We build undercarriages and sell them from a catalogue to makers of farm, survey and building machines. Several of them ask for a bare hydraulic rubber-track chassis that carries their own engine, pump and controls.

1. Payload 2,500 kg. The host machine rests on two level faces across the chassis, 1,220 mm apart lengthwise, each at least 600 mm long.
2. At most 2,500 mm long, 1,800 mm wide and 750 mm high, to suit our trailers. At most 1,000 kg, the limit of our yard crane.
3. Mean ground pressure at full payload at most 40 kPa. At least 200 mm clear height between the tracks.
4. The host supplies each side with two working lines (G1/2, 45 L/min, up to 210 bar), a drain to tank (G1/4, up to 3 bar) and a pilot line (G1/8, 20 to 30 bar). The pilot line drops to zero at the stop button.
5. At least 2 km/h on the level. It must climb a 20 degree slope fully loaded, and steer while doing so.
6. It must hold itself on that slope when the oil supply stops, and must not run away downhill.
7. It works outdoors in mud, stones and rain, for 3,000 hours before the frame cracks or a drive needs a rebuild.
8. A track can be changed in the field with hand tools.
9. We must be able to rebuild everything that turns, with bearings and seals from ordinary catalogues. No sealed unit that only one supplier can repair.
10. 100 chassis a year, at a works cost below 9,000 euros each.
11. We are a plate-welding and machining shop. Our lathes swing 280 mm, and we cannot machine a frame after welding.

The designer's answer:

**What the slope and the ground ask for**

1. *Loads.* I plan on 775 kg for the chassis, so the loaded machine weighs (2,500 + 775) x 9.81 = 32.1 kN. Climbing 20 degrees with 10% rolling resistance takes 32.1 x (0.342 + 0.1) = 14.2 kN, or 7.1 kN a track. Steering scrubs the tracks sideways: with friction of 0.7 and 1.44 m of contact, 0.7 x 32.1 x 1.44 / 4 / 1.27 = 6.4 kN a track. The outer track must pull 13.5 kN. For shocks I let half the machine, 16 kN, stand on one axle.

2. *Track 340 wide.* Ground pressure is 32.1 kN / (2 x 1.44 x 0.34 m) = 33 kPa. A 250 track would give 45 kPa and fail.

**Running gear**

3. *Seven fixed axles a side, 240 apart.* The 200 mm wheels stand 40 mm apart, so the belt spans only 240 mm from axle to axle. Five axles over the same length would make it span 360 mm and raise the load per wheel from 1.15 to 1.6 kN. Sprung bogies would ride better, but add pivots and bushes at every station. At walking pace the cost target decides for rigid axles, and the frame takes the shocks.

4. *Sprocket raised to 453 mm.* With the sprocket at ground level its centre would lie at 207 mm, and the motor's port block would hang about 125 mm above the ground. Raised, it clears 370 mm, and the lowest things between the tracks are the cross sleeves at 243 mm.

5. *One hub for all 32 wheels.* Road and idler wheels share two sealed 6207 bearings, a lip seal on a hardened sleeve, and a gasketed cap. With 8 kN on a wheel, the 35 mm axle seat sees 8 kN x 74.5 mm / 4,209 mm³ = 142 MPa. Reversing at full pull loads the idler axle more: 16 kN x 66.5 mm / 4,209 mm³ = 253 MPa. The axles are quenched and tempered 42CrMo4, which yields at 650 MPa or more.

6. *One narrow carrier roller a side.* It runs between the guide horns and holds up the top run. At 210 mm diameter its bearings and plates stay below the horn tips.

**Drive and brake**

7. *Small fast motor and two planetary stages.* The pull acts at 166 mm radius, so the sprocket needs 13.5 x 0.166 = 2,240 N m. A 28 mL piston motor gives 94 N m at 210 bar; through 36 : 1 at 85% that is 2,860 N m, or 17.2 kN of pull. One stage with the same ring gear and first sun reaches only 6.4 : 1 and 510 N m. A large slow motor could drive the sprocket directly, but its brake would have to hold 910 N m on the slope, against 25 N m at the fast shaft.

8. *Our own gearbox round a bought rotary group.* A complete bought drive would be quicker, but breaks the rebuild rule. Two 32924 taper bearings carry the hub; a floating face seal behind a labyrinth keeps mud out.

9. *Brake applied by springs.* Ten springs press with 2,500 N on eight friction faces: about 110 N m at a friction of 0.12. Losing the pilot line applies it. A counterbalance valve in the port block shuts the motor's return when the machine overruns or a hose bursts.

**Frame**

10. *H-section beams.* Two 12 mm side plates and an 8 mm web form one trough below for the axle hangers and one above for the tensioner. A closed tube would need brackets outside it for both. Floor plates between the stations box the lower trough.

11. *Bracket for the drive.* The pull passes 0.3 m from the rear cross tube and twists its root with 5.2 kN m. A 120 x 100 x 8 sleeve takes this at 5.2e6 / (2 x 112 x 92 x 8) = 32 MPa of shear; the 100 x 80 x 4 cross member alone would see about 90.

12. *Shims instead of machining.* The hanger units are 82 wide in an 84 trough. Shims of 0.5 to 1.5 mm at each side take up what welding leaves. The hangers' top edges bear on the web, so the bolts do not carry the machine's weight.

13. *Cross members 100 x 80 x 4.* Half the payload at the middle of the front one gives 12.3 kN x 1,138 mm / 4 / 35,100 mm³ = 99 MPa. The 8 mm vent hole underneath, at mid-length, about triples this at its edge; it must move toward an end before any tube is cut.

**Tension and track change**

14. *M20 screw pushing a sliding fork.* It draws the idlers back 50 mm for a track change and has 30 mm in reserve for stretch. A grease cylinder would be quicker to set, but adds a seal in the mud. Reversing at full pull pushes about 32 kN into the screw: 32,000 / 245 mm² = 131 MPa. There is no recoil spring, so a jammed stone loads the screw and bearings directly. That load is still to be worked out, and decides whether a spring must be added.

**Making**

- Frame plates: S355, laser- or plasma-cut, welded in a jig that holds the trough width.
- Wheels, rollers, spindles, hubs and covers: sand-cast ductile iron, then turned. The idler wheel is 272 mm, which leaves 4 mm of radius for the raw casting in the lathe.
- Sprocket: 380 mm over the teeth, too large to turn, so it is plasma-cut from C45 and milled; the teeth are induction-hardened.
- Port block: continuous-cast iron bar, sound enough to be drilled through with oil ways.
- Gears: 16MnCr5, hobbed and case-hardened; the ring gear is broached 42CrMo4.
- Bought: tracks, rotary groups, friction discs, valve cartridges, bearings, seals, fasteners.

**Hoses**

- All lines end at the drives. The ports point up and forward. The working and drain ports lie just inboard of the track; the brake release port lies under the top run, 40 mm in from the track's edge, so its hose needs an elbow. There is no wiring.

**Assembly and service**

1. Weld the side frames, join them with the cross members, weld and paint.
2. Lift each axle unit against the web, shim and bolt it. Fit carrier rollers, forks and screws.
3. Fit the wheels with their bearings, then nuts and caps.
4. Build the drives on the bench: motor and brake from behind, hub and gears from the front. Bolt on drives and sprockets.
5. Draw the idlers back, slide off the outer idler wheels, lever the tracks on, refit and tension. A track change repeats this step.

**Check against the brief**

- Payload and host faces: met by calculation, 99 MPa against a yield point of 355, or about 300 at the vent hole until that is moved; members 1,220 apart, 750 mm free between the rear sleeves.
- Size: met, about 2,260 x 1,610 x 660 mm.
- Mass: met, 775 kg planned. A sum over the pieces comes nearer 880 kg, still inside the limit; weigh the first one.
- Ground pressure: met, 33 kPa, or 34 at the higher mass. Clear height: met, 243 mm.
- Oil lines: met, two G1/2, a G1/4 and a G1/8 port at each drive; 20 bar lifts the brake piston with 5.3 kN, against 3.8 kN from the springs and 3 bar in the case.
- Speed: met, 2.6 km/h at 41 rpm and 1,044 mm a turn.
- Climbing: met, 1,180 N m a side against 2,180 continuous. Steering on the slope: enough torque at 210 bar, 2,860 against 2,240 N m, or 2,310 at the higher mass. Grip in that turn: missed at the friction of 0.7 used above, since 13.5 kN is 0.9 of the weight on one track; wider turns scrub less and are to be tested. Question to the buyer, to be answered before the chassis goes into the catalogue: how tight a turn must it make on the full slope? The continuous rating is 2,180 N m, so long turns on the full slope are not for steady use.
- Holding: met, 110 against 25 N m a motor, and still about 65 with 2 mm of disc wear. Overrun: to be tested.
- Mud and 3,000 hours: to be tested; the frame's share is missed as drawn. The weakest place is the inner side plate at the rear end plate, estimated at 300 MPa at the relief setting; the weld toe there is ground smooth. The idler bearings are the second: reversing at full pull puts 14 kN on the outer one, against a static rating of 15.3 kN, before track tension is added. The idlers need bearings of a higher rating, to be sized with that tension included. A ground toe that bears 2 million pulls at 100 MPa bears 2,000,000 / 3³ = 74,000 at 300 MPa, or 25 an hour, and fewer where reversing turns the stress round: too few for a machine that steers by its tracks. Before any frame is cut, the inner side plate must be made higher there, by an amount still to be worked out from forward and reverse pulls. Above it there is room, while a thicker plate would push the rear end plate into the rearmost inner road wheel, which it clears by 4 mm. The model still lacks the higher side plate and the moved vent holes. The drive's share isn't shown: its bearing lives, those of the first planets' HK2012 and the motor shaft's 6205 first, must be worked out for a real mix of pulls.
- Track change: to be tested.
- Rebuilding: met; bearings and seals are catalogue sizes.
- Lathe and frame limits: met; the largest turned piece is 272 mm against 280, and shims replace machining of the welded frame.
- Volume: the processes suit 100 a year. Works cost: not costed; the gearboxes are the largest risk, and need suppliers' prices before release.

design.py (build123d, millimetres) builds the pieces and their assembly, and ends with product, the parts list, where each made piece names the folder of its shop programs. Its other words: bodies: what moves as one, the first standing still; joins: how the copies of a body hold; joints: a tree, each at 0 in the pose drawn; stops: copies that meet at the end of a range; loops: pins that close a linkage; couples: gears, screws, belts and cables; rolls: how it runs on the floor; springs: their two ends; cables: drawn only; order: each copy with the way it comes from, and how far; show: about six seconds of the product at work; along: threaded on before the wire is fixed; in_place: wound, tied or threaded where it sits; carries: the load of its use; yearly: how many are made in a year; spec: the ratings, loads, sizes and flows of such a product; drives: what moves each axis; tools: tool points with their payload; tolerances: datums, sizes and fits that matter, by piece. Part 1 of 3:

FILE: design.py
"""Hydraulic rubber-track chassis: two tracks on a welded frame, each with a planetary travel drive
seven pairs of road wheels, a carrier roller and a twin idler on a screw tensioner.

X runs from the sprockets to the idlers. A size named _U is measured across, outward from the middle
of its own track; the pieces of the travel drive are drawn with their Z along U.
"""
import math

from build123d import *


# ---- running gear
PAYLOAD = 2500  # kg
WORKING_BAR, RELEASE_BAR, CASE_BAR, WARM_AIR_BAR = 210, 30, 3, 0.5
GAUGE = 1270  # between the middles of the tracks
STATIONS, STATION_PITCH = 7, 240
AXLE_Z = 155
SPROCKET_X, SPROCKET_Z = -920, 453
IDLER_X, IDLER_Z = 943, 323
ROLLER_X, ROLLER_Z = 0, 428
STATION_X = [STATION_PITCH * (k - STATIONS // 2) for k in range(STATIONS)]

# ---- rubber track 340 x 87 x 56
TRACK_W, TRACK_T, TRACK_PITCH, LINKS = 340, 32, 87, 56
CORD_DEPTH = 14  # the steel cords, under the running face
GIVE = 0.3  # the wheels sink into the rubber
LUG_H, LUG_BASE, LUG_TOP, LUG_ROOT = 23, 48, 16, 14
LUG_SWEEP, LUG_NOSE, LUG_SPAN, LUG_END = 56, 46, 166, 12  # the chevron: set-back of its arms, half widths, end slope
NOTCH_Y, NOTCH_W, NOTCH_DEPTH = (22, 72, 118), (20, 10), 13
WINDOW_L, WINDOW_W = 40, 32
HORN_H, HORN_L, HORN_FOOT, HORN_TIP = 40, (46, 24), (22, 66), (36, 54)  # 4 of play to each wheel

# ---- fasteners
M5, M6, M8, M10, M12 = (5, 0.8), (6, 1), (8, 1.25), (10, 1.5), (12, 1.75)  # diameter and pitch
M6_CLEAR, M10_CLEAR, M12_CLEAR = 6.6, 11, 13
G18, G14, G38, G12, G34 = (9.728, 0.907), (13.157, 1.337), (16.662, 1.337), (20.955, 1.814), (26.441, 1.814)  # ISO 228 pipe threads
O_CORD, O_GROOVE_W, O_GROOVE_DEPTH = 2, 2.65, 1.6
SLIP, WIDE_SLIP = 0.06, 0.2  # taken off a pilot or a running shaft; off a large pilot that centres no gear
BEARING_SLIP = 0.02  # taken off the seat of a standing inner ring, which slides on: g6
M12_WASHER = (13, 24, 2.5)
DOWEL_PRESS, BALL_PRESS, PIN_PRESS, TAPER_PRESS, SEAL_PRESS = 0.01, 0.02, 0.03, 0.05, 0.08  # interference of each kind of press fit
LEAD = 1  # lead-in chamfers
FLAT, TWIST, REAM_SHORT = 180, 118, 0.5  # points of a flat drill and of the drill press's twist drills

# ---- beam: two side plates and a web, welded as an H, and boxed by a floor plate between each two stations
PLATE, SIDE_T = 8, 12  # the side plates take the drive's pull
BEAM_X, BEAM_Z, BEAM_U = (-770, 772), (243, 350), 54
TROUGH_U = BEAM_U - SIDE_T
WEB_Z = 282  # welded from below between the stations, which keeps the trough clear for the fork and the web clear for the hangers
FLOOR_L, FLOOR_T = 124, 6
BOLT_SPAN, HANGER_BOLT_Z, ROLLER_BOLT_Z = 66, 261, 316
BEAM_BOLT_L, BEAM_BOLT_THREAD_L = 140, 36
SPACER_D, SPACER_WALL = 20, 3.5
PACKING = (100, 36, 1)  # a shim at each side of a hanger or roller unit, picked from 0.5 to 1.5 thick to fill the trough
HANGER_U = TROUGH_U - PACKING[2]  # outer faces of hanger and roller plates
BRACKET_U = HANGER_U - PLATE  # their inner faces
GUIDE_L = 2 * TROUGH_U - 0.4
HANGER_W, HANGER_R = 104, 32  # its top edge bears on the web
ROLLER_PLATE_W, ROLLER_PLATE_FOOT, ROLLER_PLATE_SHOULDER, ROLLER_PLATE_R = 100, 298, 336, 28

# ---- cross members and drive bracket
CROSS_X, CROSS_Z = 610, 291
CROSS_W, CROSS_H, CROSS_WALL, CROSS_R = 100, 80, 4, 8
SLEEVE_W, SLEEVE_H, SLEEVE_END_U = 120, 100, -260
SLEEVE_WALL, SLEEVE_R, SLEEVE_GRIP = 8, 14, 160  # the sleeve carries the drive's whole pull
SLEEVE_FOOT = CROSS_Z - CROSS_H / 2 - SLEEVE_WALL
SLEEVE_TOP = SLEEVE_FOOT + SLEEVE_H
THICK = 12  # end plates, gusset, ribs
END_U = -BEAM_U - THICK
REAR_END_W, REAR_END_Z = 128, (237, 349)
REAR_BOLTS = [(-CROSS_X + x, z) for x in (-42, 42) for z in (263, 323)]
FRONT_END_X = (527, 666)
FRONT_BOLTS = [(546, 273), (546, 316)]
CLAMP_X, CLAMP_U, CLAMP_L = (-33, 33), -240, 25
MOTOR_PLATE_T, MOTOR_PLATE_U, MOTOR_PLATE_R = 20, -95, 130
MOTOR_PLATE_TOP, MOTOR_PLATE_HEEL = 505, 274
MOTOR_BACK_U = MOTOR_PLATE_U - MOTOR_PLATE_T
GUSSET_W, GUSSET_H = (138, 30), 161
LOWER_RIB, UPPER_RIB = (204, 112, 365), (160, 74, 428)  # length, width, height above the floor
UPRIGHT_X, UPRIGHT_H, UPRIGHT_TOP = (-650, -570), 155, 22

# ---- wheels
WHEEL_D, WHEEL_W, WHEEL_RECESS = 200, 75, 176
IDLER_D, IDLER_RECESS = 272, 216
WHEEL_FACE_U, RECESS_DEPTH, WHEEL_EDGE = 145, 4, 4
RIM_T, WHEEL_WEB, HUB_D, HUB_L, DRAFT, POCKET_R = 6.5, 9, 86, 100, 2, 4
CAP_D, CAP_T, CAP_CIRCLE, GASKET_T, GASKET_FITTED, GASKET_BORE = 150, 3, 133, 1, 0.85, 76
WHEEL_BEARING, WHEEL_SEAL = (35, 72, 17), (45, 72, 8)  # 6207-2RS and the lip seal before it
WHEEL_SEAT_D = WHEEL_BEARING[1] - BALL_PRESS
STACK_DEPTH, BEARING_SPAN, SEAL_DEPTH = 22, 49, 99  # from the wheel's face to its outer bearing; between the ball rows; to the seal's air side
WHEEL_SHOULDER_D, WHEEL_SPACER = 62, (42.4, 3.2)  # between the outer rings; the tube between the inner rings
WHEEL_SHOULDER = (STACK_DEPTH + WHEEL_BEARING[2], STACK_DEPTH + BEARING_SPAN)
BEARING_DEPTH = WHEEL_SHOULDER[1] + WHEEL_BEARING[2]
SEAL_SLEEVE_L = WHEEL_FACE_U - BEARING_DEPTH - HANGER_U
AXLE_MIDDLE_D, AXLE_SEAT_L, AXLE_THREAD, AXLE_THREAD_L, AXLE_RELIEF = 45, 81, (24, 2), 18, (21, 4)  # the seat counts from the plate
AXLE_SEAT_D = WHEEL_BEARING[0] - BEARING_SLIP
AXLE_WASHER = (25, 44, 4)
AXLE_HOLE = WHEEL_BEARING[0] + 0.3
WHEEL_TURNS = (92, 107, 64, 95, 32, 27, 41, 33)
ROLLER_D, ROLLER_RIM_W, ROLLER_BOSS_D, ROLLER_W = 210, 38, 134, 46
ROLLER_BEARING, ROLLER_CLIP, ROLLER_STOP_D = (20, 47, 14), (49.5, 1.75, 1.85, 4.4), 40  # 6204-2RS
ROLLER_SEAT_D = ROLLER_BEARING[1] - BALL_PRESS
ROLLER_THREAD_L, ROLLER_RELIEF, ROLLER_SPACER_D, ROLLER_FLOAT = 25, (9.4, 3.15), 27, 0.2
ROLLER_AXLE_D, SHIELD_D, SHIELD_GAP = ROLLER_BEARING[0] - BEARING_SLIP, 55, 0.8  # each spacer's flange covers the roller's bore against mud

# ---- tensioner
TRAVEL, RESERVE = 50, 30  # back, to lift the track off; ahead, for a track that has stretched
GUIDE_X = (421, 723)
FORK_T, FORK_PLAY = 15, 1
FORK_U = TROUGH_U - FORK_PLAY - FORK_T  # inner faces of the fork plates
FORK_CREST_Z = 362
SPANNER_GAP = 58  # ahead of the lug the fork plates are cut down, so that a spanner reaches the jam nut
FORK_TAIL, FORK_Z, FORK_RAMP, FORK_R, BOSS_D = 360, (293, 346), 28, 34, 54
SLOT_W, BOSS_HOLE = SPACER_D + 1, AXLE_MIDDLE_D + 1  # room for a plasma cut
TIE_X, TIE_H = 790, 36
SCREW_Z, SCREW_D, SCREW_PITCH, SCREW_L = 370, 20, 2.5, 160
THRUST_X, THRUST_H, BAR_T, THRUST_HOLE = 382, 40, 20, 20.5
TONGUE_W = 2 * FORK_U - 4  # the thrust plate reaches down between the fork plates to the web
LUG_X, LUG_Z = 482, (298, 388)

# ---- sprocket
TEETH, ROOT_R, TIP_R, TOOTH_W, SPROCKET_T = 12, 152, 190, (34, 12), 25
TOOTH_R, SPROCKET_RECESS = (8, 3), (256, 3)
DRUM_TURN, SPROCKET_TURN = -24, 16

# ---- travel drive: standard faces of the three-tonne class, 165 / 9 x M12 on 192 and 204 / 9 x M12 on 232
PILOT_D, FRAME_CIRCLE, DRUM_D, SPROCKET_CIRCLE, FLANGE_BOLTS = 165, 192, 204, 232, 9
BLOCK_TURN = 60  # the ports point up and forward
SPINDLE_REAR_U, SPINDLE_FLANGE_D, SPINDLE_FLANGE_U = -148, 215, -79
SEAL_PILOT, LAND_D, LAND_U, NOSE_U = (160, -74), 140, -48, 42
MAIN_BEARING, CUP_W, HUB_SHOULDER = (120, 165, 29), 23, (150, -19, -14)  # 32924
NECK_D, NUT_U = MAIN_BEARING[0] - BEARING_SLIP, HUB_SHOULDER[2] + MAIN_BEARING[2]
CONE_SPACER = (130, 120.2)  # between the cones; it is ground to suit each drive, for 0.03 of preload with the nut tight
MAIN_NUT, NUT_RELIEF = (145, 26, 2), (117, 4)  # KMFE 24 L: outside, height, pitch
# floating face seal: two lapped rings, each on a rubber ring in a 10 degree ramp; a skirt of the hub covers it as a labyrinth
FACE_SEAL, FACE_SEAL_U, SEAL_FLANGE_T, SEAL_RAMP = (144, 164, 12), -61, 2.5, (157, 153.6)  # one ring: bore, flange, width
TORIC_D, TORIC_CORD, TORIC_BACK = 161.8, 8.3, 7.5  # the cord's middle, and how far it lies behind the lapped face; squeezed by 20%
HOUSING_RAMP, HOUSING_D, SKIRT_D = ((170.5, 1.5), (166.5, 13)), 184, 186  # the lip that keeps a ring in during fitting is left out
HUB_U, HUB_FLANGE_D, HUB_FLANGE_T = (-77.5, 51), 255, 14
RING_END_U, COVER_U, SPIGOT_D, SPIGOT_L, SPIGOT_SEAT = 139, 150, 176, 6.5, 7
COVER_SCREWS, COVER_CIRCLE, COVER_SINK, COVER_SCREW_L = 10, 188, (11, 6.5), 110
COVER_RELIEF, COVER_POCKET = (164, 134), (124, 137.5)  # clear of the first planets, and of their carrier
LEVEL_GROOVE = (44, 4, 3)  # length, width, depth: two of them lead the oil under the sun shaft's washer to the level hole
PLUG_CIRCLE, PLUG_SINK, LEVEL_SINK = 152, (26, 4.5), (15, 4)
DOWELS, DOWEL, DOWEL_SLIP_D, DOWEL_DEPTH = 5, (8, 24), 8.1, 13  # carry the torque; tight in the hub, sliding in the ring gear
# gearing, 36 : 1
MODULE, SHIFT, BACKLASH = 2, 0.3, 0.1
RING_TEETH, SUN1, SUN2, PLANETS1, PLANETS2 = 76, 14, 16, 3, 4
RING_ADDENDUM = 0.8  # in modules: the ring's tips keep clear of the root fillets of the hobbed planets
PLANET1, PLANET2 = (RING_TEETH - SUN1) // 2, (RING_TEETH - SUN2) // 2
ORBIT1, ORBIT2 = MODULE * (SUN1 + PLANET1) / 2, MODULE * (SUN2 + PLANET2) / 2
CARRIER_RATIO = 1 + RING_TEETH / SUN2
FIRST_PLANET_RATIO = CARRIER_RATIO * RING_TEETH / PLANET1
RATIO = CARRIER_RATIO * (1 + RING_TEETH / SUN1) - 1
PLANET1_W, PLANET2_W, END_PLAY, SHIM_T = 14, 40, 0.1, 1
NEEDLES1, NEEDLES2, TAIL_NEEDLES = (20, 26, 12), (25, 32, 20), (20, 26, 20)  # HK2012, two HK2520 in each second planet, HK2020
SHIM1_D, SHIM2_D = 28, 35
CARRIER_WASHER, SUN_WASHER, SHAFT_WASHER, WASHER_PROUD = (45, 65, 1), (20, 35, 1), (10, 24, 1), 0.4  # hardened thrust washers AS, each in a recess
WASHER_SINK, WASHER_PLAY = CARRIER_WASHER[2] - WASHER_PROUD, 0.2
# The second stage stands in a cage, base and pin holder, that holds each pin at both ends; four dogs key it to the spindle, and it lifts off whole.
CAGE_D, BASE_T, BASE_HOLE, HOLDER_T, HOLDER_HOLE = 142, 16, 26, 8, 42
DOG_W, DOG_H, DOG_D, SLOT_DEPTH = 24, 7.5, (52, 114), 8
POST_D, PLANET_ROOM, CAGE_CIRCLE, CAGE_THREAD_L = 88, 66, 120, 22
PIN2_L, PIN2_DEPTH, PIN2_HOLE_D, PIN2_VENT_D = 60, 10.5, NEEDLES2[0] - PIN_PRESS, 5
BASE_U = NOSE_U + BASE_T
PLANET2_U = BASE_U + SHIM_T + END_PLAY
HOLDER_U = PLANET2_U + PLANET2_W + END_PLAY + SHIM_T
CARRIER_U, CARRIER_D, CARRIER_T, CARRIER_PLATE_T = HOLDER_U + HOLDER_T + WASHER_PROUD + END_PLAY, 122, 8, 4
PIN1_END_D, PIN1_JOURNAL_L = 16, PLANET1_W + 2 * (SHIM_T + END_PLAY)  # the pins' shoulders set the planets' end play
PIN1_HOLE_D = PIN1_END_D - PIN_PRESS
PLANET1_U = CARRIER_U + CARRIER_T + SHIM_T + END_PLAY
CARRIER_PLATE_U = CARRIER_U + CARRIER_T + PIN1_JOURNAL_L
SUN2_U, SUN1_U = (BASE_U + WASHER_PROUD + END_PLAY, 117.2), (117.4, 132.2)
SUN2_BORE, SUN_SHANK_D = 19, 18.2  # the first sun floats on its coupling and centres itself between its planets
SPLINE_MODULE, SPLINE_TEETH, SPLINE_NECK_D, SPLINE_L, SPLINE_NECK_L = 1, 16, 14, 19, 13
SPLINE_PLAY, NECK_R, COUPLING_GAP = 0.08, 2, 1.5
COUPLING_D, PASSAGE_D = 24, 25
# axial piston motor, 28 mL a turn
PISTONS, PISTON_D, PISTON_CIRCLE, SWASH_ANGLE = 9, 15, 56, 17.5
BALL_U, BALL_D, PISTON_L, PISTON_NECK, PISTON_BORE, OIL_HOLE = -71, 11, 50, (6.5, 6.5), 9, 1.5  # BALL_U: the pistons' balls at half stroke
SLIPPER_H, SLIPPER_FOOT, SLIPPER_NECK, SLIPPER_POCKET = 11, (18, 3), (14, 2.5), (12, 0.5)  # the oil in the pocket bears 94% of a piston's thrust
SLIPPER_PATH = (PISTON_CIRCLE / 2, PISTON_CIRCLE / 2 / math.cos(math.radians(SWASH_ANGLE)))  # half axes of their ellipse on the swash plate
RETAINER_D, RETAINER_T, RETAINER_HOLE, GUIDE_R, GUIDE_ENDS = 77, 2, 15.5, 19.5, (-11, 13.5)
BARREL_D, BARREL_U, BARREL_FLOOR, BARREL_FLUTE, BARREL_BORE, BARREL_NECK_D = 80, (-137, -85), 6, 7, 27, 31
BARREL_TEETH, BARREL_SPLINE_U = 23, (-84, -66)  # a short spline where the pistons' side force acts, so that the barrel lies freely on the valve plate
# nine springs of 24 N press the barrel on the valve plate, and through ball guide and retainer the slippers on the swash plate
BARREL_SPRING_R, BARREL_SPRING_D, BARREL_SPRING_WIRE, BARREL_SPRING_L, BARREL_SPRING_FREE, BARREL_SPRING_COILS = 17.8, 4.4, 0.7, 16, 22, 12
BARREL_SPRING_U = BALL_U + GUIDE_ENDS[0] - BARREL_SPRING_L
# the oil on a kidney and its two narrow lands lifts the barrel with 88 to 98% of what the pistons press it down with
VALVE_PLATE_D, KIDNEY_W, KIDNEY_ARC, BARREL_PORT_ARC, VALVE_LAND, VALVE_RELIEF = 72, 8, 132, 12, 1.5, 0.5
CASE_D, CASE_FLOOR_U, SWASH_SEAT, SWASH_BORE = 90, -43, (82, 8), 31.5  # the swash plate's register: diameter, depth
SWASH_RELIEF = (44, 0.5)  # in its back, clear of the shaft bearing's inner ring and cage
SHAFT_BEARING, SHAFT_SEAL = (25, 52, 15), (20, 35, 6)
SHAFT_SEAL_U = CASE_FLOOR_U + SHAFT_BEARING[2] + 1 + SHAFT_SEAL[2]
SHAFT_TAIL_U, SHAFT_BODY_D, SHAFT_COLLAR_D, COLLAR_U, JOURNAL_END_U = -158, 21, 30, CASE_FLOOR_U - 5, SHAFT_SEAL_U + 2
SHAFT_SEAT_D, SEAL_LEAD_L = SHAFT_BEARING[0] + DOWEL_PRESS, 8  # a cone of 20 degrees leads the seal's lip on to the journal
COUPLING_L = 2 * (SPLINE_L + SPLINE_NECK_L + 1 - COUPLING_GAP)
SWASH_PIN, SWASH_PIN_R, PORT_PIN, PORT_PIN_R = (8, 16), 35, (4, 10), 28  # these only clock the two plates
# spring brake
BRAKE_BORES = ((128, -128), (114, -116), (102, -95.5))  # diameter and floor: piston, piston nose, discs
FRICTION_DISCS, FRICTION_T, STEEL_DISC_T, DISC_BORE, TAB_D, TAB_R, TABS = 4, 2.5, 2, 82, 10, 51.5, 3
BRAKE_FACE_U = BRAKE_BORES[2][1] - FRICTION_DISCS * FRICTION_T - (FRICTION_DISCS + 1) * STEEL_DISC_T
BRAKE_PISTON_U, BRAKE_PISTON_BORE, BRAKE_RING_U, BRAKE_PORT_U = (-140, -132, -118), 84, (-136, -123), -130
SPRINGS, SPRING_R, SPRING_D, SPRING_WIRE, SPRING_L, SPRING_FREE, SPRING_POCKET = 10, 52, 11, 2.2, 24, 29, 11.5
SPRING_COILS = 7  # 50 N/mm: ten springs hold 110 N m at the motor shaft
# port block
BLOCK_FACE_U, BLOCK_FLANGE_U, BLOCK_END_U, BLOCK_W, BLOCK_H, BLOCK_R = -141, -170, -220, 96, 106, 5
BRAKE_LIFT = BRAKE_PISTON_U[0] - BLOCK_FACE_U
BLOCK_SCREWS, BLOCK_CIRCLE, BLOCK_SINK = 8, 144, (17, 10.5)
TAIL_SEAT_D, TAIL_SEAT_U = TAIL_NEEDLES[1] - BALL_PRESS, BLOCK_FACE_U + 2 - TAIL_NEEDLES[2]  # the cup stands 2 proud and centres the valve plate
PORT_U, PORT_X, BRAKE_FEED_D, PORT_FACE = -198, PISTON_CIRCLE / 2, 3, (18, 1.5)
INLET_D, INLET_LEAN, INLET_Y, INLET_L = 9, 25, 46, 44  # from each working port, slanting inward to the counterbalance valve
RELIEF_FEED_TURN = 50  # the feeds lie in the middle of the kidneys, the ways to the relief valve so far below them
DRAIN_U, DRAIN_D, DRAIN_FLOOR_Y, CASE_DRAIN_D, CASE_DRAIN_Y = -184, 10, 22, 6, 38  # the drain stands back from the working ports, for the spanner
TAIL_DRAIN_D, TAIL_DRAIN_Y, TAIL_DRAIN_LEAN, TAIL_DRAIN_L = 5, 5, 36, 33
# bonded seals G3/4, G1/2, G1/4, G1/8: inside, outside, thickness, inside of the steel, and how far the lip stands out
VALVE_SEAL, WORK_SEAL = (27.05, 34.93, 2.49, 29.55, 0.37), (21.54, 28.58, 2.49, 24.07, 0.37)
DRAIN_SEAL, BRAKE_SEAL = (13.74, 20.57, 2.03, 16.2, 0.3), (10.37, 15.88, 2.03, 12.35, 0.3)
# Valve cavities, each drilled, reamed and tapped from its own side: the tap drill's depth, then each step's diameter, depth and O-ring
VALVE_THREAD_L, VALVE_HEAD, VALVE_LAND_W = 13, 12, 6
RELIEF_Y, RELIEF_CAVITY = -28, (36, [(16, 71, 48)])
BALANCE_CAVITY = (23, [(22, 42, 28.5), (20, 64, 48), (18, 83, 68.5)])
LABEL, LABEL_Y, SENSOR_SEAT, SENSOR_Y = (52, 20, 0.8), 36, (28, 6), -16
GUARD_HOLES, GUARD_THREAD_L = [(x, y) for x in (-39, 39) for y in (-38, 38)], 7.5  # for the host's hose guard; screws blank them


# ================================================================ features that many pieces share
def step(d, z0, z1, mode=Mode.ADD):
    """A round step about Z."""
    with Locations((0, 0, (z0 + z1) / 2)):
        Cylinder(d / 2, abs(z1 - z0), mode=mode)


def bore(d, z0, z1):
    step(d, z0, z1, Mode.SUBTRACT)


def groove(d0, d1, z0, z1):
    with BuildSketch(Plane.XZ) as section:
        Polygon((d0 / 2, z0), (d1 / 2, z0), (d1 / 2, z1), (d0 / 2, z1), align=None)
    revolve(section.sketch, Axis.Z, mode=Mode.SUBTRACT)


def ramp(near, far, mode=Mode.SUBTRACT):
    """A cone about Z between two (diameter, height)."""
    (d0, z0), (d1, z1) = sorted((near, far), key=lambda end: end[1])
    with Locations((0, 0, (z0 + z1) / 2)):
        Cone(d0 / 2, d1 / 2, z1 - z0, mode=mode)


def o_ring_groove(d, z):
    groove(d - 2 * O_GROOVE_DEPTH, d + 1, z - O_GROOVE_W / 2, z + O_GROOVE_W / 2)


def drilled(d, at, along, depth, point=140):
    """A hole from a point on a face, with the drill's cone under its full depth."""
    radial = Plane(at, z_dir=along).x_dir
    with BuildSketch(Plane(at, x_dir=radial, z_dir=radial.cross(Vector(along)))) as section:
        Polygon((0, 0), (d / 2, 0), (d / 2, depth), (0, depth + d / 2 * math.tan(math.radians(90 - point / 2))), align=None)
    revolve(section.sketch, Axis(at, along), mode=Mode.SUBTRACT)


def tapped(thread, at, along, depth, point=140):
    """A blind thread, drilled three pitches deeper."""
    d, pitch = thread
    drilled(d, at, along, depth, FLAT)
    drilled(tap_drill(thread), at, along, depth + 3 * pitch, point)


def reamed(d, at, along, depth, point=140):
    """A blind hole for a pin; the reamer stops short of the drill's cone."""
    drilled(d, at, along, depth - REAM_SHORT, FLAT)
    drilled(ream_drill(d), at, along, depth, point)


def ream_drill(d):
    return round(d) - (0.2 if d < 13 else 0.5)


def tap_drill(thread):
    size = thread[0] - thread[1]
    return round(size, 1) if size <= 13 else round(2 * size) / 2


def rims(part, *places):
    """The round edges about Z at each (diameter, height)."""
    return [e for e in part.edges().filter_by(GeomType.CIRCLE) if math.hypot(e.arc_center.X, e.arc_center.Y) < 1e-3
            and any(abs(2 * e.radius - d) < 1e-3 and abs(e.arc_center.Z - z) < 1e-3 for d, z in places)]


def mouths(part, d, z):
    """The edges of all holes of that diameter at that height."""
    return [e for e in part.edges().filter_by(GeomType.CIRCLE) if abs(2 * e.radius - d) < 1e-3 and abs(e.arc_center.Z - z) < 1e-3]


def polar(r, angle):
    return r * math.cos(math.radians(angle)), r * math.sin(math.radians(angle))


def pattern(d, count, start=0):
    return [polar(d / 2, start + 360 * k / count) for k in range(count)]


def tangent(point, r, way):
    """Where the line from a point touches the circle of radius r about the origin."""
    return polar(r, math.degrees(math.atan2(point[1], point[0]) + way * math.acos(r / math.hypot(*point))))


def gear_outline(module, teeth, shift, thinner, addendum=1, dedendum=1.25):
    """Involute teeth of 20 degrees, the first on +X."""
    pressure, pitch_r = math.radians(20), module * teeth / 2
    base_r, tip_r, root_r = pitch_r * math.cos(pressure), pitch_r + module * (addendum + shift), pitch_r - module * (dedendum - shift)

    def half(r):
        a = math.acos(min(base_r / r, 1))
        width = module * (math.pi / 2 + 2 * shift * math.tan(pressure)) - thinner
        return math.degrees(width / (2 * pitch_r) + math.tan(pressure) - pressure - math.tan(a) + a)

    low = max(base_r, root_r)
    radii = [low + (tip_r - low) * f for f in (0, 0.12, 0.35, 0.65, 1)]
    with BuildSketch(mode=Mode.PRIVATE) as outline:
        with BuildLine():
            for k in range(teeth):
                at, after = 360 * k / teeth, 360 * (k + 1) / teeth
                for way in (-1, 1):
                    Spline(*[polar(r, at + way * half(r)) for r in radii])
                    if low > root_r:
                        Line(polar(root_r, at + way * half(low)), polar(low, at + way * half(low)))
                ThreePointArc(polar(tip_r, at - half(tip_r)), polar(tip_r, at), polar(tip_r, at + half(tip_r)))
                ThreePointArc(polar(root_r, at + half(low)), polar(root_r, (at + after) / 2), polar(root_r, after - half(low)))
        make_face()
    return outline.sketch


def ring_outline():
    return gear_outline(MODULE, RING_TEETH, -SHIFT, -BACKLASH, 1.25, RING_ADDENDUM)


def spline_outline(teeth=SPLINE_TEETH):
    return gear_outline(SPLINE_MODULE, teeth, SHIFT, SPLINE_PLAY)


def coupling_outline(teeth=SPLINE_TEETH):
    return gear_outline(SPLINE_MODULE, teeth, SHIFT, 0, 1.15, 0.9)


def carrier_outline():
    return gear_outline(MODULE, SUN2, SHIFT, 0, 1.1, 0.8)


# ================================================================ track
LOOP = [(SPROCKET_X, SPROCKET_Z, ROOT_R), (IDLER_X, IDLER_Z, IDLER_D / 2), (STATION_X[-1], AXLE_Z, WHEEL_D / 2), (STATION_X[0], AXLE_Z, WHEEL_D / 2)]
# the outward direction of each straight run, clockwise from the top one
RUNS = [math.degrees(math.atan2(b[1] - a[1], b[0] - a[0]) + math.acos((a[2] - b[2]) / math.dist(a[:2], b[:2]))) for a, b in zip(LOOP, LOOP[1:] + LOOP[:1])]


def on_wheel(k, angle, out=0):
    x, z, r = LOOP[k % len(LOOP)]
    return Vector(x, z) + Vector(polar(r + out, angle))


def loop_legs():
    """Length along the cords of each straight run, and of the wrap that follows it."""
    return [((on_wheel(k + 1, a) - on_wheel(k, a)).length, math.radians((a - b) % 360) * (LOOP[(k + 1) % len(LOOP)][2] + CORD_DEPTH))
            for k, (a, b) in enumerate(zip(RUNS, RUNS[1:] + RUNS[:1]))]


def on_track(s):
    """The place on the running face, s along the cords from the top of the sprocket: X ahead, Z outward."""
    s %= sum(map(sum, loop_legs()))
    for k, (straight, wrap) in enumerate(loop_legs()):
        if s <= straight + wrap:
            angle = RUNS[k] - math.degrees(max(s - straight, 0) / (LOOP[(k + 1) % len(LOOP)][2] + CORD_DEPTH))
            at = on_wheel(k + 1, angle) + Vector(polar(min(s - straight, 0), angle - 90))
            return Pos(at.X, 0, at.Y) * Rot(0, 90 - angle, 0)
        s -= straight + wrap


def loop_outline(out):
    with BuildSketch(Plane.XZ, mode=Mode.PRIVATE) as outline:
        with BuildLine():
            for k, (a, b) in enumerate(zip(RUNS, RUNS[1:] + RUNS[:1])):
                Line(on_wheel(k, a, out), on_wheel(k + 1, a, out))
                ThreePointArc(on_wheel(k + 1, a, out), on_wheel(k + 1, a - (a - b) % 360 / 2, out), on_wheel(k + 1, b, out))
        make_face()
    return outline.sketch


def tread_lug():
    """One notched chevron, standing on the band; its nose points to -X."""
    flare = (LUG_BASE - LUG_TOP) / 2 * (1 + LUG_ROOT / LUG_H) + LUG_TOP / 2
    with BuildPart(mode=Mode.PRIVATE) as lug:
        sections = []
        for y in (-LUG_SPAN, -LUG_NOSE, LUG_NOSE, LUG_SPAN):
            x = LUG_SWEEP / 2 * (1 if abs(y) == LUG_SPAN else -1)
            with BuildSketch(Plane.XZ.offset(y), mode=Mode.PRIVATE) as section:
                Polygon((x - LUG_BASE / 2, -LUG_ROOT), (x + LUG_BASE / 2, -LUG_ROOT), (x + LUG_BASE / 2, 0), (x + LUG_TOP / 2, LUG_H), (x - LUG_TOP / 2, LUG_H), (x - LUG_BASE / 2, 0), align=None)
            sections.append(section.sketch)
        loft(sections, ruled=True)
        with BuildSketch(Plane.YZ) as front:
            Polygon((-LUG_SPAN, -LUG_ROOT), (LUG_SPAN, -LUG_ROOT), (LUG_SPAN, 0), (LUG_SPAN - LUG_END, LUG_H), (LUG_END - LUG_SPAN, LUG_H), (-LUG_SPAN, 0), align=None)
            for y in (way * y for y in NOTCH_Y for way in (-1, 1)):
                Polygon((y - NOTCH_W[1] / 2, LUG_H - NOTCH_DEPTH), (y + NOTCH_W[1] / 2, LUG_H - NOTCH_DEPTH), (y + NOTCH_W[0] / 2, LUG_H), (y - NOTCH_W[0] / 2, LUG_H), align=None, mode=Mode.SUBTRACT)
        extrude(front.sketch, LUG_SWEEP + flare, both=True, mode=Mode.INTERSECT)
    return lug.part


def guide_horn():
    """One horn of a steel core, hanging from the running face."""
    with BuildPart(mode=Mode.PRIVATE) as horn:
        with BuildSketch(Plane.XZ) as side:
            Polygon((-HORN_L[1] / 2, -HORN_H), (HORN_L[1] / 2, -HORN_H), (HORN_L[0] / 2, 0), (HORN_L[0] / 2, CORD_DEPTH), (-HORN_L[0] / 2, CORD_DEPTH), (-HORN_L[0] / 2, 0), align=None)
        extrude(side.sketch, HORN_FOOT[1], both=True)
        with BuildSketch(Plane.YZ) as front:
            Polygon((HORN_TIP[0], -HORN_H), (HORN_TIP[1], -HORN_H), (HORN_FOOT[1], 0), (HORN_FOOT[1], CORD_DEPTH), (HORN_FOOT[0], CORD_DEPTH), (HORN_FOOT[0], 0), align=None)
        extrude(front.sketch, HORN_L[0], both=True, mode=Mode.INTERSECT)
    return horn.part


def make_track():
    pitch = sum(map(sum, loop_legs())) / LINKS
    first = math.radians((RUNS[0] - SPROCKET_TURN) % (360 / TEETH)) * (ROOT_R + CORD_DEPTH)  # a window on a tooth
    windows = [first + pitch * k for k in range(LINKS)]
    lug, horn = tread_lug(), guide_horn()
    with BuildPart() as track:
        extrude(loop_outline(TRACK_T), TRACK_W / 2, both=True)
        extrude(loop_outline(-GIVE), TRACK_W / 2, both=True, mode=Mode.SUBTRACT)
        add([on_track(s + (pitch + LUG_SWEEP) / 2 - 2) * Pos(0, 0, TRACK_T) * lug for s in windows])
        add([on_track(s + pitch / 2) * Rot(0, 0, turn) * horn for s in windows for turn in (0, 180)])
        with Locations(*[on_track(s) * Pos(0, 0, TRACK_T / 2) for s in windows]):
            Box(WINDOW_L, WINDOW_W, TRACK_T + 10, mode=Mode.SUBTRACT)
        split(bisect_by=Plane.XY)  # the lugs lie flat on the floor
    return track.part


# ================================================================ frame
def side_plate_holes():
    return ([(x + way * BOLT_SPAN / 2, HANGER_BOLT_Z) for x in STATION_X for way in (-1, 1)]
            + [(ROLLER_X + way * BOLT_SPAN / 2, ROLLER_BOLT_Z) for way in (-1, 1)] + [(x, IDLER_Z) for x in GUIDE_X])


def side_plate(clear, threads=()):
    with BuildPart() as plate:
        with BuildSketch():
            with Locations((sum(BEAM_X) / 2, sum(BEAM_Z) / 2)):
                RectangleRounded(BEAM_X[1] - BEAM_X[0], BEAM_Z[1] - BEAM_Z[0], 3)
            with Locations(*clear):
                Circle(M12_CLEAR / 2, mode=Mode.SUBTRACT)
        extrude(amount=SIDE_T)
        if threads:
            with Locations(*threads):
                Hole(M12[0] / 2)
    return plate.part


def make_outer_side_plate():
    return side_plate(side_plate_holes())


def make_inner_side_plate():
    return side_plate(side_plate_holes() + REAR_BOLTS, FRONT_BOLTS)


def make_beam_web():
    with BuildPart() as web:
        with BuildSketch():
            with Locations((sum(BEAM_X) / 2, 0)):
                Rectangle(BEAM_X[1] - BEAM_X[0] - 2 * PLATE, 2 * TROUGH_U)
            with Locations(*[(x + STATION_PITCH / 2, 0) for x in STATION_X[:-1]]):
                Circle(10, mode=Mode.SUBTRACT)  # drains
        extrude(amount=PLATE)
    return web.part


def make_floor_plate():
    with BuildPart() as plate:
        Box(FLOOR_L, 2 * TROUGH_U, FLOOR_T, align=(Align.CENTER, Align.CENTER, Align.MIN))
    return plate.part


def make_rear_end_plate():
    with BuildPart() as plate:
        with BuildSketch():
            with Locations((-CROSS_X, sum(REAR_END_Z) / 2)):
                RectangleRounded(REAR_END_W, REAR_END_Z[1] - REAR_END_Z[0], 6)
        extrude(amount=THICK)
        with Locations(*REAR_BOLTS):
            Hole(M12[0] / 2)
    return plate.part


def make_front_end_plate():
    with BuildPart() as plate:
        with BuildSketch():
            with Locations((sum(FRONT_END_X) / 2, CROSS_Z)):
                RectangleRounded(FRONT_END_X[1] - FRONT_END_X[0], CROSS_H + 14, 6)
        extrude(amount=THICK)
        with Locations(*FRONT_BOLTS):
            Hole(M12_CLEAR / 2)
    return plate.part


def box_tube(w, h, wall, r, length):
    with BuildPart() as tube:
        with BuildSketch():
            RectangleRounded(w, h, r)
            RectangleRounded(w - 2 * wall, h - 2 * wall, r - wall, mode=Mode.SUBTRACT)
        extrude(amount=length / 2, both=True)
    return tube.part


FRONT_CROSS_L, REAR_CROSS_L, SLEEVE_L = GAUGE + 2 * END_U, GAUGE + 2 * (SLEEVE_END_U + SLEEVE_GRIP), END_U - SLEEVE_END_U
VENT_D = 8  # lets the air out while the tube is welded, and water later


def cross_member(length):
    with BuildPart() as tube:
        add(box_tube(CROSS_W, CROSS_H, CROSS_WALL, CROSS_R, length))
        drilled(VENT_D, (0, -CROSS_H / 2, 0), (0, 1, 0), 2 * CROSS_WALL)
    return tube.part


def make_front_cross_member():
    return cross_member(FRONT_CROSS_L)


def make_rear_cross_member():
    return cross_member(REAR_CROSS_L)


CLAMP_HOLES = [(x, SLEEVE_H / 2, (END_U + SLEEVE_END_U) / 2 - CLAMP_U) for x in CLAMP_X]
PLUG_WELD_D, PLUG_WELDS = 25, [(x, -SLEEVE_H / 2, SLEEVE_L / 2 - f * SLEEVE_GRIP) for f in (0.25, 0.75) for x in (-24, 24)]  # underneath


def make_cross_sleeve():
    with BuildPart() as sleeve:
        add(box_tube(SLEEVE_W, SLEEVE_H, SLEEVE_WALL, SLEEVE_R, SLEEVE_L))
        for at in CLAMP_HOLES:
            drilled(M12_CLEAR, at, (0, -1, 0), 2 * SLEEVE_WALL)
        for at in PLUG_WELDS:
            drilled(PLUG_WELD_D, at, (0, 1, 0), 2 * SLEEVE_WALL)
    return sleeve.part


def make_motor_plate():
    rear, front = (-CROSS_X + way * SLEEVE_W / 2 - SPROCKET_X for way in (-1, 1))
    top, heel = (front, MOTOR_PLATE_TOP - SPROCKET_Z), (rear, MOTOR_PLATE_HEEL - SPROCKET_Z)
    above, below = tangent(top, MOTOR_PLATE_R, 1), tangent(heel, MOTOR_PLATE_R, -1)
    with BuildPart() as plate:
        with BuildSketch() as outline:
            with BuildLine():
                Polyline(below, heel, (rear, SLEEVE_TOP - SPROCKET_Z), (front, SLEEVE_TOP - SPROCKET_Z), top, above)
                ThreePointArc(above, (-MOTOR_PLATE_R, 0), below)
            make_face()
            fillet(outline.vertices().sort_by_distance((rear, SLEEVE_TOP - SPROCKET_Z))[0], SLEEVE_R)
        extrude(amount=MOTOR_PLATE_T)
        Hole(PILOT_D / 2)
        with PolarLocations(FRAME_CIRCLE / 2, FLANGE_BOLTS):
            Hole(M12_CLEAR / 2)
        chamfer(rims(plate, (PILOT_D, 0), (PILOT_D, MOTOR_PLATE_T)), LEAD)
    return plate.part


def web_plate(*corners):
    with BuildPart() as plate:
        with BuildSketch():
            Polygon(*corners, align=None)
        extrude(amount=THICK)
    return plate.part


def make_gusset():
    return web_plate((0, 0), (GUSSET_W[0], 0), (GUSSET_W[0], THICK / 2), (GUSSET_W[1], GUSSET_H), (0, GUSSET_H))


def make_upright():
    return web_plate((0, 0), (END_U - MOTOR_PLATE_U, 0), (END_U - MOTOR_PLATE_U, THICK), (UPRIGHT_TOP, UPRIGHT_H), (0, UPRIGHT_H))


def rib(length, width):
    return web_plate((0, 0), (length, 0), (length, THICK), (THICK, width), (0, width))


def make_lower_rib():
    return rib(*LOWER_RIB[:2])


def make_upper_rib():
    return rib(*UPPER_RIB[:2])


def bracket(width, end, shoulder, r, bolts, hole):
    """A plate that tapers from the beam to a round nose about its axle; heights are from the axle."""
    way = 1 if end > 0 else -1
    right = tangent((width / 2, shoulder), r, -way)
    with BuildPart() as plate:
        with BuildSketch() as outline:
            with BuildLine():
                Polyline(right, (width / 2, shoulder), (width / 2, end), (-width / 2, end), (-width / 2, shoulder), (-right[0], right[1]))
                ThreePointArc((-right[0], right[1]), (0, -way * r), right)
            make_face()
            fillet(outline.vertices().filter_by_position(Axis.Y, end - 1, end + 1), 5)
            Circle(hole / 2, mode=Mode.SUBTRACT)
            with Locations((-BOLT_SPAN / 2, bolts), (BOLT_SPAN / 2, bolts)):
                Circle(M12_CLEAR / 2, mode=Mode.SUBTRACT)
        extrude(amount=PLATE)
    return plate.part


def make_hanger_plate():
    return bracket(HANGER_W, WEB_Z - AXLE_Z, BEAM_Z[0] - AXLE_Z, HANGER_R, HANGER_BOLT_Z - AXLE_Z, AXLE_HOLE)


def make_roller_plate():
    return bracket(ROLLER_PLATE_W, ROLLER_PLATE_FOOT - ROLLER_Z, ROLLER_PLATE_SHOULDER - ROLLER_Z, ROLLER_PLATE_R, ROLLER_BOLT_Z - ROLLER_Z, 12.3)


def make_hanger_shim():
    with BuildPart() as shim:
        with BuildSketch():
            RectangleRounded(*PACKING[:2], 3)
            with GridLocations(BOLT_SPAN, 0, 2, 1):
                Circle(M12_CLEAR / 2, mode=Mode.SUBTRACT)
        extrude(amount=PACKING[2])
    return shim.part


def bush(outside, inside, length, lead=0):
    with BuildPart() as part:
        step(outside, 0, length)
        bore(inside, 0, length)
        if lead:
            chamfer(part.edges().filter_by(GeomType.CIRCLE), lead)
    return part.part


def make_bolt_spacer():
    return bush(SPACER_D, SPACER_D - 2 * SPACER_WALL, 2 * BRACKET_U)


def make_guide_sleeve():
    return bush(SPACER_D, SPACER_D - 2 * SPACER_WALL, GUIDE_L)


# ================================================================ tensioner
def make_thrust_plate():
    with BuildPart() as plate:
        with BuildSketch():
            Rectangle(2 * BEAM_U, THRUST_H, align=(Align.CENTER, Align.MIN))
            Rectangle(TONGUE_W, BEAM_Z[1] - WEB_Z - PLATE, align=(Align.CENTER, Align.MAX))
        extrude(amount=BAR_T)
        with Locations((0, SCREW_Z - BEAM_Z[1])):
            Hole(THRUST_HOLE / 2)
    return plate.part


def make_fork_plate():
    """Low at the tail, which passes under the thrust plate, and at the jam nut; deepest at the lug."""
    tail, lug, crest, low, foot = FORK_TAIL - IDLER_X, LUG_X - IDLER_X, FORK_CREST_Z - IDLER_Z, FORK_Z[1] - IDLER_Z, FORK_Z[0] - IDLER_Z
    nut = lug + BAR_T
    with BuildPart() as plate:
        with BuildSketch() as outline:
            Polygon((0, foot), (0, -foot), (nut + SPANNER_GAP + FORK_RAMP, crest), (nut + SPANNER_GAP, low), (nut, low), (nut, crest), (lug, crest),
                    (lug - FORK_RAMP, low), (tail, low), (tail, foot), align=None)
            fillet(outline.vertices().sort_by_distance((nut, low))[0], 4)
            Circle(FORK_R)
            fillet(outline.vertices().group_by(Axis.X)[0], 5)
            Circle(BOSS_HOLE / 2, mode=Mode.SUBTRACT)
            with Locations(*[(x - IDLER_X + (TRAVEL - RESERVE) / 2, 0) for x in GUIDE_X]):
                SlotOverall(TRAVEL + RESERVE + SPACER_D, SLOT_W, mode=Mode.SUBTRACT)
        extrude(amount=FORK_T)
    return plate.part


def make_fork_boss():
    """Its shoulders set the fork's width for welding; the seal sleeves seat on its ends."""
    with BuildPart() as boss:
        step(AXLE_MIDDLE_D, -HANGER_U, HANGER_U)
        step(BOSS_D, -FORK_U, FORK_U)
        Hole(AXLE_HOLE / 2)
        chamfer(rims(boss, *[(d, way * HANGER_U) for d in (AXLE_MIDDLE_D, AXLE_HOLE) for way in (-1, 1)]), LEAD / 2)
    return boss.part


def make_fork_lug():
    with BuildPart() as lug:
        Box(2 * FORK_U, LUG_Z[1] - LUG_Z[0], BAR_T, align=(Align.CENTER, Align.MIN, Align.MIN))
        with Locations((0, SCREW_Z - LUG_Z[0])):
            Hole(SCREW_D / 2)
    return lug.part


def make_fork_tie():
    with BuildPart() as tie:
        Box(2 * FORK_U, TIE_H, PLATE, align=(Align.CENTER, Align.CENTER, Align.MIN))
    return tie.part


# ================================================================ wheels and axles
def wheel_pocket(d):
    """The cored back of a wheel, as half a section."""
    lean, floor = math.tan(math.radians(DRAFT)), -RECESS_DEPTH - WHEEL_WEB
    with BuildSketch(Plane.XZ, mode=Mode.PRIVATE) as pocket:
        Polygon((HUB_D / 2 - lean * HUB_L, -2 * HUB_L), (d / 2 - RIM_T + lean * (2 * HUB_L - WHEEL_W), -2 * HUB_L),
                (d / 2 - RIM_T - lean * (WHEEL_W + floor), floor), (HUB_D / 2 + lean * (HUB_L + floor), floor), align=None)
        fillet(pocket.vertices().group_by(Axis.Y)[-1], POCKET_R)
    return pocket.sketch


def wheel(d, recess):
    """Its outer face is at Z 0. A bearing goes in from each end against the shoulder, and the seal from the back."""
    with BuildPart() as part:
        step(d, -WHEEL_W, 0)
        step(HUB_D + 10, -HUB_L, 0)
        revolve(wheel_pocket(d), Axis.Z, mode=Mode.SUBTRACT)
        bore(recess, -RECESS_DEPTH, 0)
        bore(WHEEL_SHOULDER_D, -HUB_L, 0)
        bore(WHEEL_SEAT_D, -WHEEL_SHOULDER[0], 0)
        bore(WHEEL_SEAT_D, -HUB_L, -WHEEL_SHOULDER[1])
        fillet(rims(part, (d, 0), (d, -WHEEL_W)), WHEEL_EDGE)
        chamfer(rims(part, (recess, 0), (WHEEL_SEAT_D, -RECESS_DEPTH), (WHEEL_SEAT_D, -HUB_L)), LEAD)
        with PolarLocations(CAP_CIRCLE / 2, 3):
            Hole(M6[0] / 2)
    return part.part


def make_road_wheel():
    return wheel(WHEEL_D, WHEEL_RECESS)


def make_idler_wheel():
    return wheel(IDLER_D, IDLER_RECESS)


def cap_disc(thickness, hole=0):
    with BuildPart() as disc:
        with BuildSketch():
            Circle(CAP_D / 2)
            if hole:
                Circle(hole / 2, mode=Mode.SUBTRACT)
            with PolarLocations(CAP_CIRCLE / 2, 3):
                Circle(M6_CLEAR / 2, mode=Mode.SUBTRACT)
        extrude(amount=thickness)
    return disc.part


def make_wheel_cap():
    return cap_disc(CAP_T)


def make_cap_gasket():
    return cap_disc(GASKET_T, GASKET_BORE)


def make_seal_sleeve():
    """Hardened and plunge-ground, as DIN 3760 asks of a lip's track."""
    return bush(WHEEL_SEAL[0], WHEEL_BEARING[0] + 0.1, SEAL_SLEEVE_L, LEAD / 2)


def make_bearing_spacer():
    return bush(WHEEL_SPACER[0], WHEEL_SPACER[0] - 2 * WHEEL_SPACER[1], WHEEL_SHOULDER[1] - WHEEL_SHOULDER[0])


def axle(middle, half, seat, seat_l, thread, thread_l, relief):
    """At each end a seat, and a thread behind a relief; between them shoulders, if it has a middle."""
    with BuildPart() as part:
        step(thread, -half - seat_l - thread_l, half + seat_l + thread_l)
        step(seat, -half - seat_l, half + seat_l)
        if middle:
            step(middle, -half, half)
        for way in (-1, 1):
            groove(relief[0], thread + 1, way * (half + seat_l), way * (half + seat_l + relief[1]))
            chamfer(rims(part, (seat, way * (half + seat_l))), LEAD / 2)
            chamfer(rims(part, (thread, way * (half + seat_l + thread_l))), 1.5)
    return part.part

def make_wheel_axle():
    return axle(AXLE_MIDDLE_D, BRACKET_U, AXLE_SEAT_D, PLATE + AXLE_SEAT_L, AXLE_THREAD[0], AXLE_THREAD_L, AXLE_RELIEF)


def make_idler_axle():
    """Plain, so that it draws out of the welded fork."""
    return axle(0, 0, AXLE_SEAT_D, HANGER_U + AXLE_SEAT_L, AXLE_THREAD[0], AXLE_THREAD_L, AXLE_RELIEF)


def make_roller_axle():
    return axle(0, 0, ROLLER_AXLE_D, BRACKET_U, M12[0], ROLLER_THREAD_L, ROLLER_RELIEF)


def make_roller_spacer():
    hole, end = ROLLER_BEARING[0] + 0.1, BRACKET_U - ROLLER_BEARING[2] - ROLLER_FLOAT
    with BuildPart() as spacer:
        step(ROLLER_SPACER_D, 0, end)
        step(SHIELD_D, ROLLER_W / 2 + SHIELD_GAP - ROLLER_BEARING[2], end)
        Hole(hole / 2)
        chamfer(rims(spacer, (ROLLER_SPACER_D, 0), (hole, 0), (hole, end), (SHIELD_D, end)), LEAD / 2)
    return spacer.part


def make_carrier_roller():
    seat = ROLLER_BEARING[2]
    with BuildPart() as roller:
        step(ROLLER_D, -ROLLER_RIM_W / 2, ROLLER_RIM_W / 2)
        step(ROLLER_BOSS_D, -ROLLER_W / 2, ROLLER_W / 2)
        bore(ROLLER_STOP_D, -ROLLER_W / 2, 0)
        bore(ROLLER_SEAT_D, -seat, ROLLER_W / 2)
        groove(ROLLER_STOP_D, ROLLER_CLIP[0], seat, seat + ROLLER_CLIP[2])
        chamfer(rims(roller, *[(d, way * w / 2) for d, w in ((ROLLER_D, ROLLER_RIM_W), (ROLLER_BOSS_D, ROLLER_W)) for way in (-1, 1)]), LEAD)
        chamfer(rims(roller, (ROLLER_SEAT_D, ROLLER_W / 2)), LEAD / 2)
    return roller.part


def make_sprocket():
    foot = math.sqrt(ROOT_R ** 2 - (TOOTH_W[0] / 2) ** 2)
    with BuildPart() as sprocket:
        with BuildSketch() as outline:
            Circle(ROOT_R)
            with PolarLocations(0, TEETH):
                Polygon((foot, -TOOTH_W[0] / 2), (TIP_R, -TOOTH_W[1] / 2), (TIP_R, TOOTH_W[1] / 2), (foot, TOOTH_W[0] / 2), align=None)
            fillet([corner for corner in outline.vertices() if math.hypot(corner.X, corner.Y) < ROOT_R + 1], TOOTH_R[0])
            fillet([corner for corner in outline.vertices() if math.hypot(corner.X, corner.Y) > TIP_R - 1], TOOTH_R[1])
        extrude(amount=SPROCKET_T / 2, both=True)
        Hole(DRUM_D / 2)
        bore(SPROCKET_RECESS[0], SPROCKET_T / 2 - SPROCKET_RECESS[1], SPROCKET_T / 2)
        with PolarLocations(SPROCKET_CIRCLE / 2, FLANGE_BOLTS):
            Hole(M12_CLEAR / 2)
        chamfer(rims(sprocket, (DRUM_D, -SPROCKET_T / 2)), LEAD)
    return sprocket.part


# ================================================================ travel drive
UP, DOWN = (0, 0, 1), (0, 0, -1)
FRAME_HOLES = pattern(FRAME_CIRCLE, FLANGE_BOLTS, -90)
BLOCK_HOLES = pattern(BLOCK_CIRCLE, BLOCK_SCREWS, 180 / BLOCK_SCREWS)
COVER_HOLES = pattern(COVER_CIRCLE, COVER_SCREWS, 180 / COVER_SCREWS)
DOWEL_HOLES = pattern(COVER_CIRCLE, DOWELS)
SPRING_HOLES = pattern(2 * SPRING_R, SPRINGS)
TAB_HOLES = pattern(2 * TAB_R, TABS, 90)
JACK_HOLES = COVER_HOLES[::COVER_SCREWS // 2]  # tapped M8 in the cover: two screws there lift it off its O-ring
PIN2_HOLES, CAGE_HOLES = pattern(2 * ORBIT2, PLANETS2), pattern(CAGE_CIRCLE, PLANETS2, 180 / PLANETS2)
BLOCK_DOWEL = (0, -BLOCK_CIRCLE / 2)  # clocks the port block, and with it the valve plate, to the swash plate
BLOCK_THREAD_L, HUB_THREAD_L, BRAKE_THREAD_L = 22, 20, 10


def make_spindle():
    """The fixed half: motor case and brake behind, the neck for the hub and the slots for the second stage's cage in front."""
    pilot, seal_pilot, seat, register = PILOT_D - WIDE_SLIP, SEAL_PILOT[0] + SEAL_PRESS, SHAFT_BEARING[1] - BALL_PRESS, CASE_FLOOR_U - SWASH_SEAT[1]
    with BuildPart() as spindle:
        step(pilot, SPINDLE_REAR_U, MOTOR_PLATE_U)
        step(SPINDLE_FLANGE_D, MOTOR_PLATE_U, SPINDLE_FLANGE_U)
        step(seal_pilot, SPINDLE_FLANGE_U, SEAL_PILOT[1])
        step(LAND_D, SEAL_PILOT[1], LAND_U)
        step(NECK_D, LAND_U, NOSE_U)  # both cones slide on, and the nut clamps them and their spacer against the land
        groove(NUT_RELIEF[0], NECK_D + 1, NUT_U - 1 - NUT_RELIEF[1], NUT_U - 1)
        for d, floor in (*BRAKE_BORES, (CASE_D, register), (SWASH_SEAT[0], CASE_FLOOR_U), (seat, CASE_FLOOR_U + SHAFT_BEARING[2]), (SHAFT_SEAL[1], SHAFT_SEAL_U), (PASSAGE_D, NOSE_U)):
            bore(d, SPINDLE_REAR_U, floor)
        chamfer(rims(spindle, (pilot, SPINDLE_REAR_U), (SPINDLE_FLANGE_D, MOTOR_PLATE_U), (SPINDLE_FLANGE_D, SPINDLE_FLANGE_U), (LAND_D, LAND_U), (NECK_D, NOSE_U),
                     (BRAKE_BORES[0][0], SPINDLE_REAR_U), (BRAKE_BORES[1][0], BRAKE_BORES[0][1]), (SWASH_SEAT[0], register), (seat, CASE_FLOOR_U)), LEAD)
        chamfer(rims(spindle, (seal_pilot, SEAL_PILOT[1]), (SHAFT_SEAL[1], CASE_FLOOR_U + SHAFT_BEARING[2])), LEAD / 2)
        with Locations((0, 0, NOSE_U)):
            for turn in (0, 90):
                Box(LAND_D, DOG_W, 2 * SLOT_DEPTH, rotation=(0, 0, turn), mode=Mode.SUBTRACT)
        with Locations(*FRAME_HOLES):
            bore(M12[0], MOTOR_PLATE_U, SPINDLE_FLANGE_U)
        with Locations(*TAB_HOLES):
            bore(TAB_D, BRAKE_BORES[1][1], BRAKE_BORES[2][1])
        for x, y in BLOCK_HOLES:
            tapped(M10, (x, y, SPINDLE_REAR_U), UP, BLOCK_THREAD_L)
        reamed(DOWEL[0] - DOWEL_PRESS, (*BLOCK_DOWEL, SPINDLE_REAR_U), UP, DOWEL_DEPTH)
        reamed(SWASH_PIN[0] - DOWEL_PRESS, (0, SWASH_PIN_R, CASE_FLOOR_U), UP, SWASH_PIN[1] / 2 + 1)
        port = (0, PILOT_D / 2, BRAKE_PORT_U)
        drilled(PORT_FACE[0], port, (0, -1, 0), PORT_FACE[1], FLAT)
        tapped(G18, port, (0, -1, 0), PORT_FACE[1] + BRAKE_THREAD_L)
        drilled(BRAKE_FEED_D, port, (0, -1, 0), (PILOT_D - BRAKE_BORES[0][0]) / 2 + 1)
    return spindle.part


def make_seal_housing():
    """Holds the standing half of the face seal; it is pressed on the spindle with flange sealant."""
    mouth, floor = ((d, FACE_SEAL_U - back) for d, back in HOUSING_RAMP)
    with BuildPart() as housing:
        step(HOUSING_D, SPINDLE_FLANGE_U, mouth[1])
        Hole(SEAL_PILOT[0] / 2)
        ramp(mouth, floor)
        chamfer(rims(housing, mouth, (HOUSING_D, mouth[1]), (SEAL_PILOT[0], SPINDLE_FLANGE_U)), LEAD / 2)
    return housing.part


def make_cone_spacer():
    return bush(*CONE_SPACER, HUB_SHOULDER[2] - HUB_SHOULDER[1])


def make_hub():
    drum, spigot, end = DRUM_D - SLIP, SPIGOT_D - SLIP, HUB_U[1] + SPIGOT_L
    back, face, cup_seat = -SPROCKET_T / 2 - HUB_FLANGE_T, -SPROCKET_T / 2, MAIN_BEARING[1] - TAPER_PRESS
    mouth, floor = ((d, FACE_SEAL_U + ahead_) for d, ahead_ in HOUSING_RAMP)
    with BuildPart() as hub:
        step(drum, *HUB_U)
        step(HUB_FLANGE_D, back, face)
        step(spigot, HUB_U[1], end)
        o_ring_groove(SPIGOT_D, HUB_U[1] + SPIGOT_L / 2)
        bore(HUB_SHOULDER[0], HUB_U[0], end)
        bore(cup_seat, HUB_U[0], HUB_SHOULDER[1])
        bore(cup_seat, HUB_SHOULDER[2], end)
        bore(SKIRT_D, HUB_U[0], mouth[1])
        ramp(mouth, floor)
        ramp(floor, (cup_seat, floor[1] + 2 * LEAD))
        chamfer(rims(hub, (drum, HUB_U[0]), (HUB_FLANGE_D, back), (HUB_FLANGE_D, face), (SKIRT_D, HUB_U[0]), (cup_seat, end)), LEAD)
        chamfer(rims(hub, (drum, HUB_U[1]), (spigot, end), mouth), LEAD / 2)
        with PolarLocations(SPROCKET_CIRCLE / 2, FLANGE_BOLTS):
            Hole(M12[0] / 2)
        for x, y in COVER_HOLES:
            tapped(M6, (x, y, HUB_U[1]), DOWN, HUB_THREAD_L)
        for x, y in DOWEL_HOLES:
            reamed(DOWEL[0] - DOWEL_PRESS, (x, y, HUB_U[1]), DOWN, DOWEL_DEPTH)
    return hub.part


def make_ring_gear():
    drum, ends = DRUM_D - 0.4, (HUB_U[1], RING_END_U)
    with BuildPart() as ring:
        step(drum, *ends)
        bore(SPIGOT_D, ends[0], ends[0] + SPIGOT_SEAT)
        bore(SPIGOT_D, ends[1] - SPIGOT_SEAT, ends[1])
        chamfer(rims(ring, *[(d, z) for d in (drum, SPIGOT_D) for z in ends]), LEAD / 2)
        extrude(ring_outline(), RING_END_U, mode=Mode.SUBTRACT)
        with Locations(*COVER_HOLES):
            Hole(M6_CLEAR / 2)
        for x, y in DOWEL_HOLES:
            reamed(DOWEL_SLIP_D, (x, y, ends[0]), UP, DOWEL_DEPTH)
    return ring.part


COVER_WASHER_U = (COVER_POCKET[1] + WASHER_SINK, COVER_POCKET[1] + 2 * WASHER_SINK)  # floors under the carrier's washer and under the sun shaft's
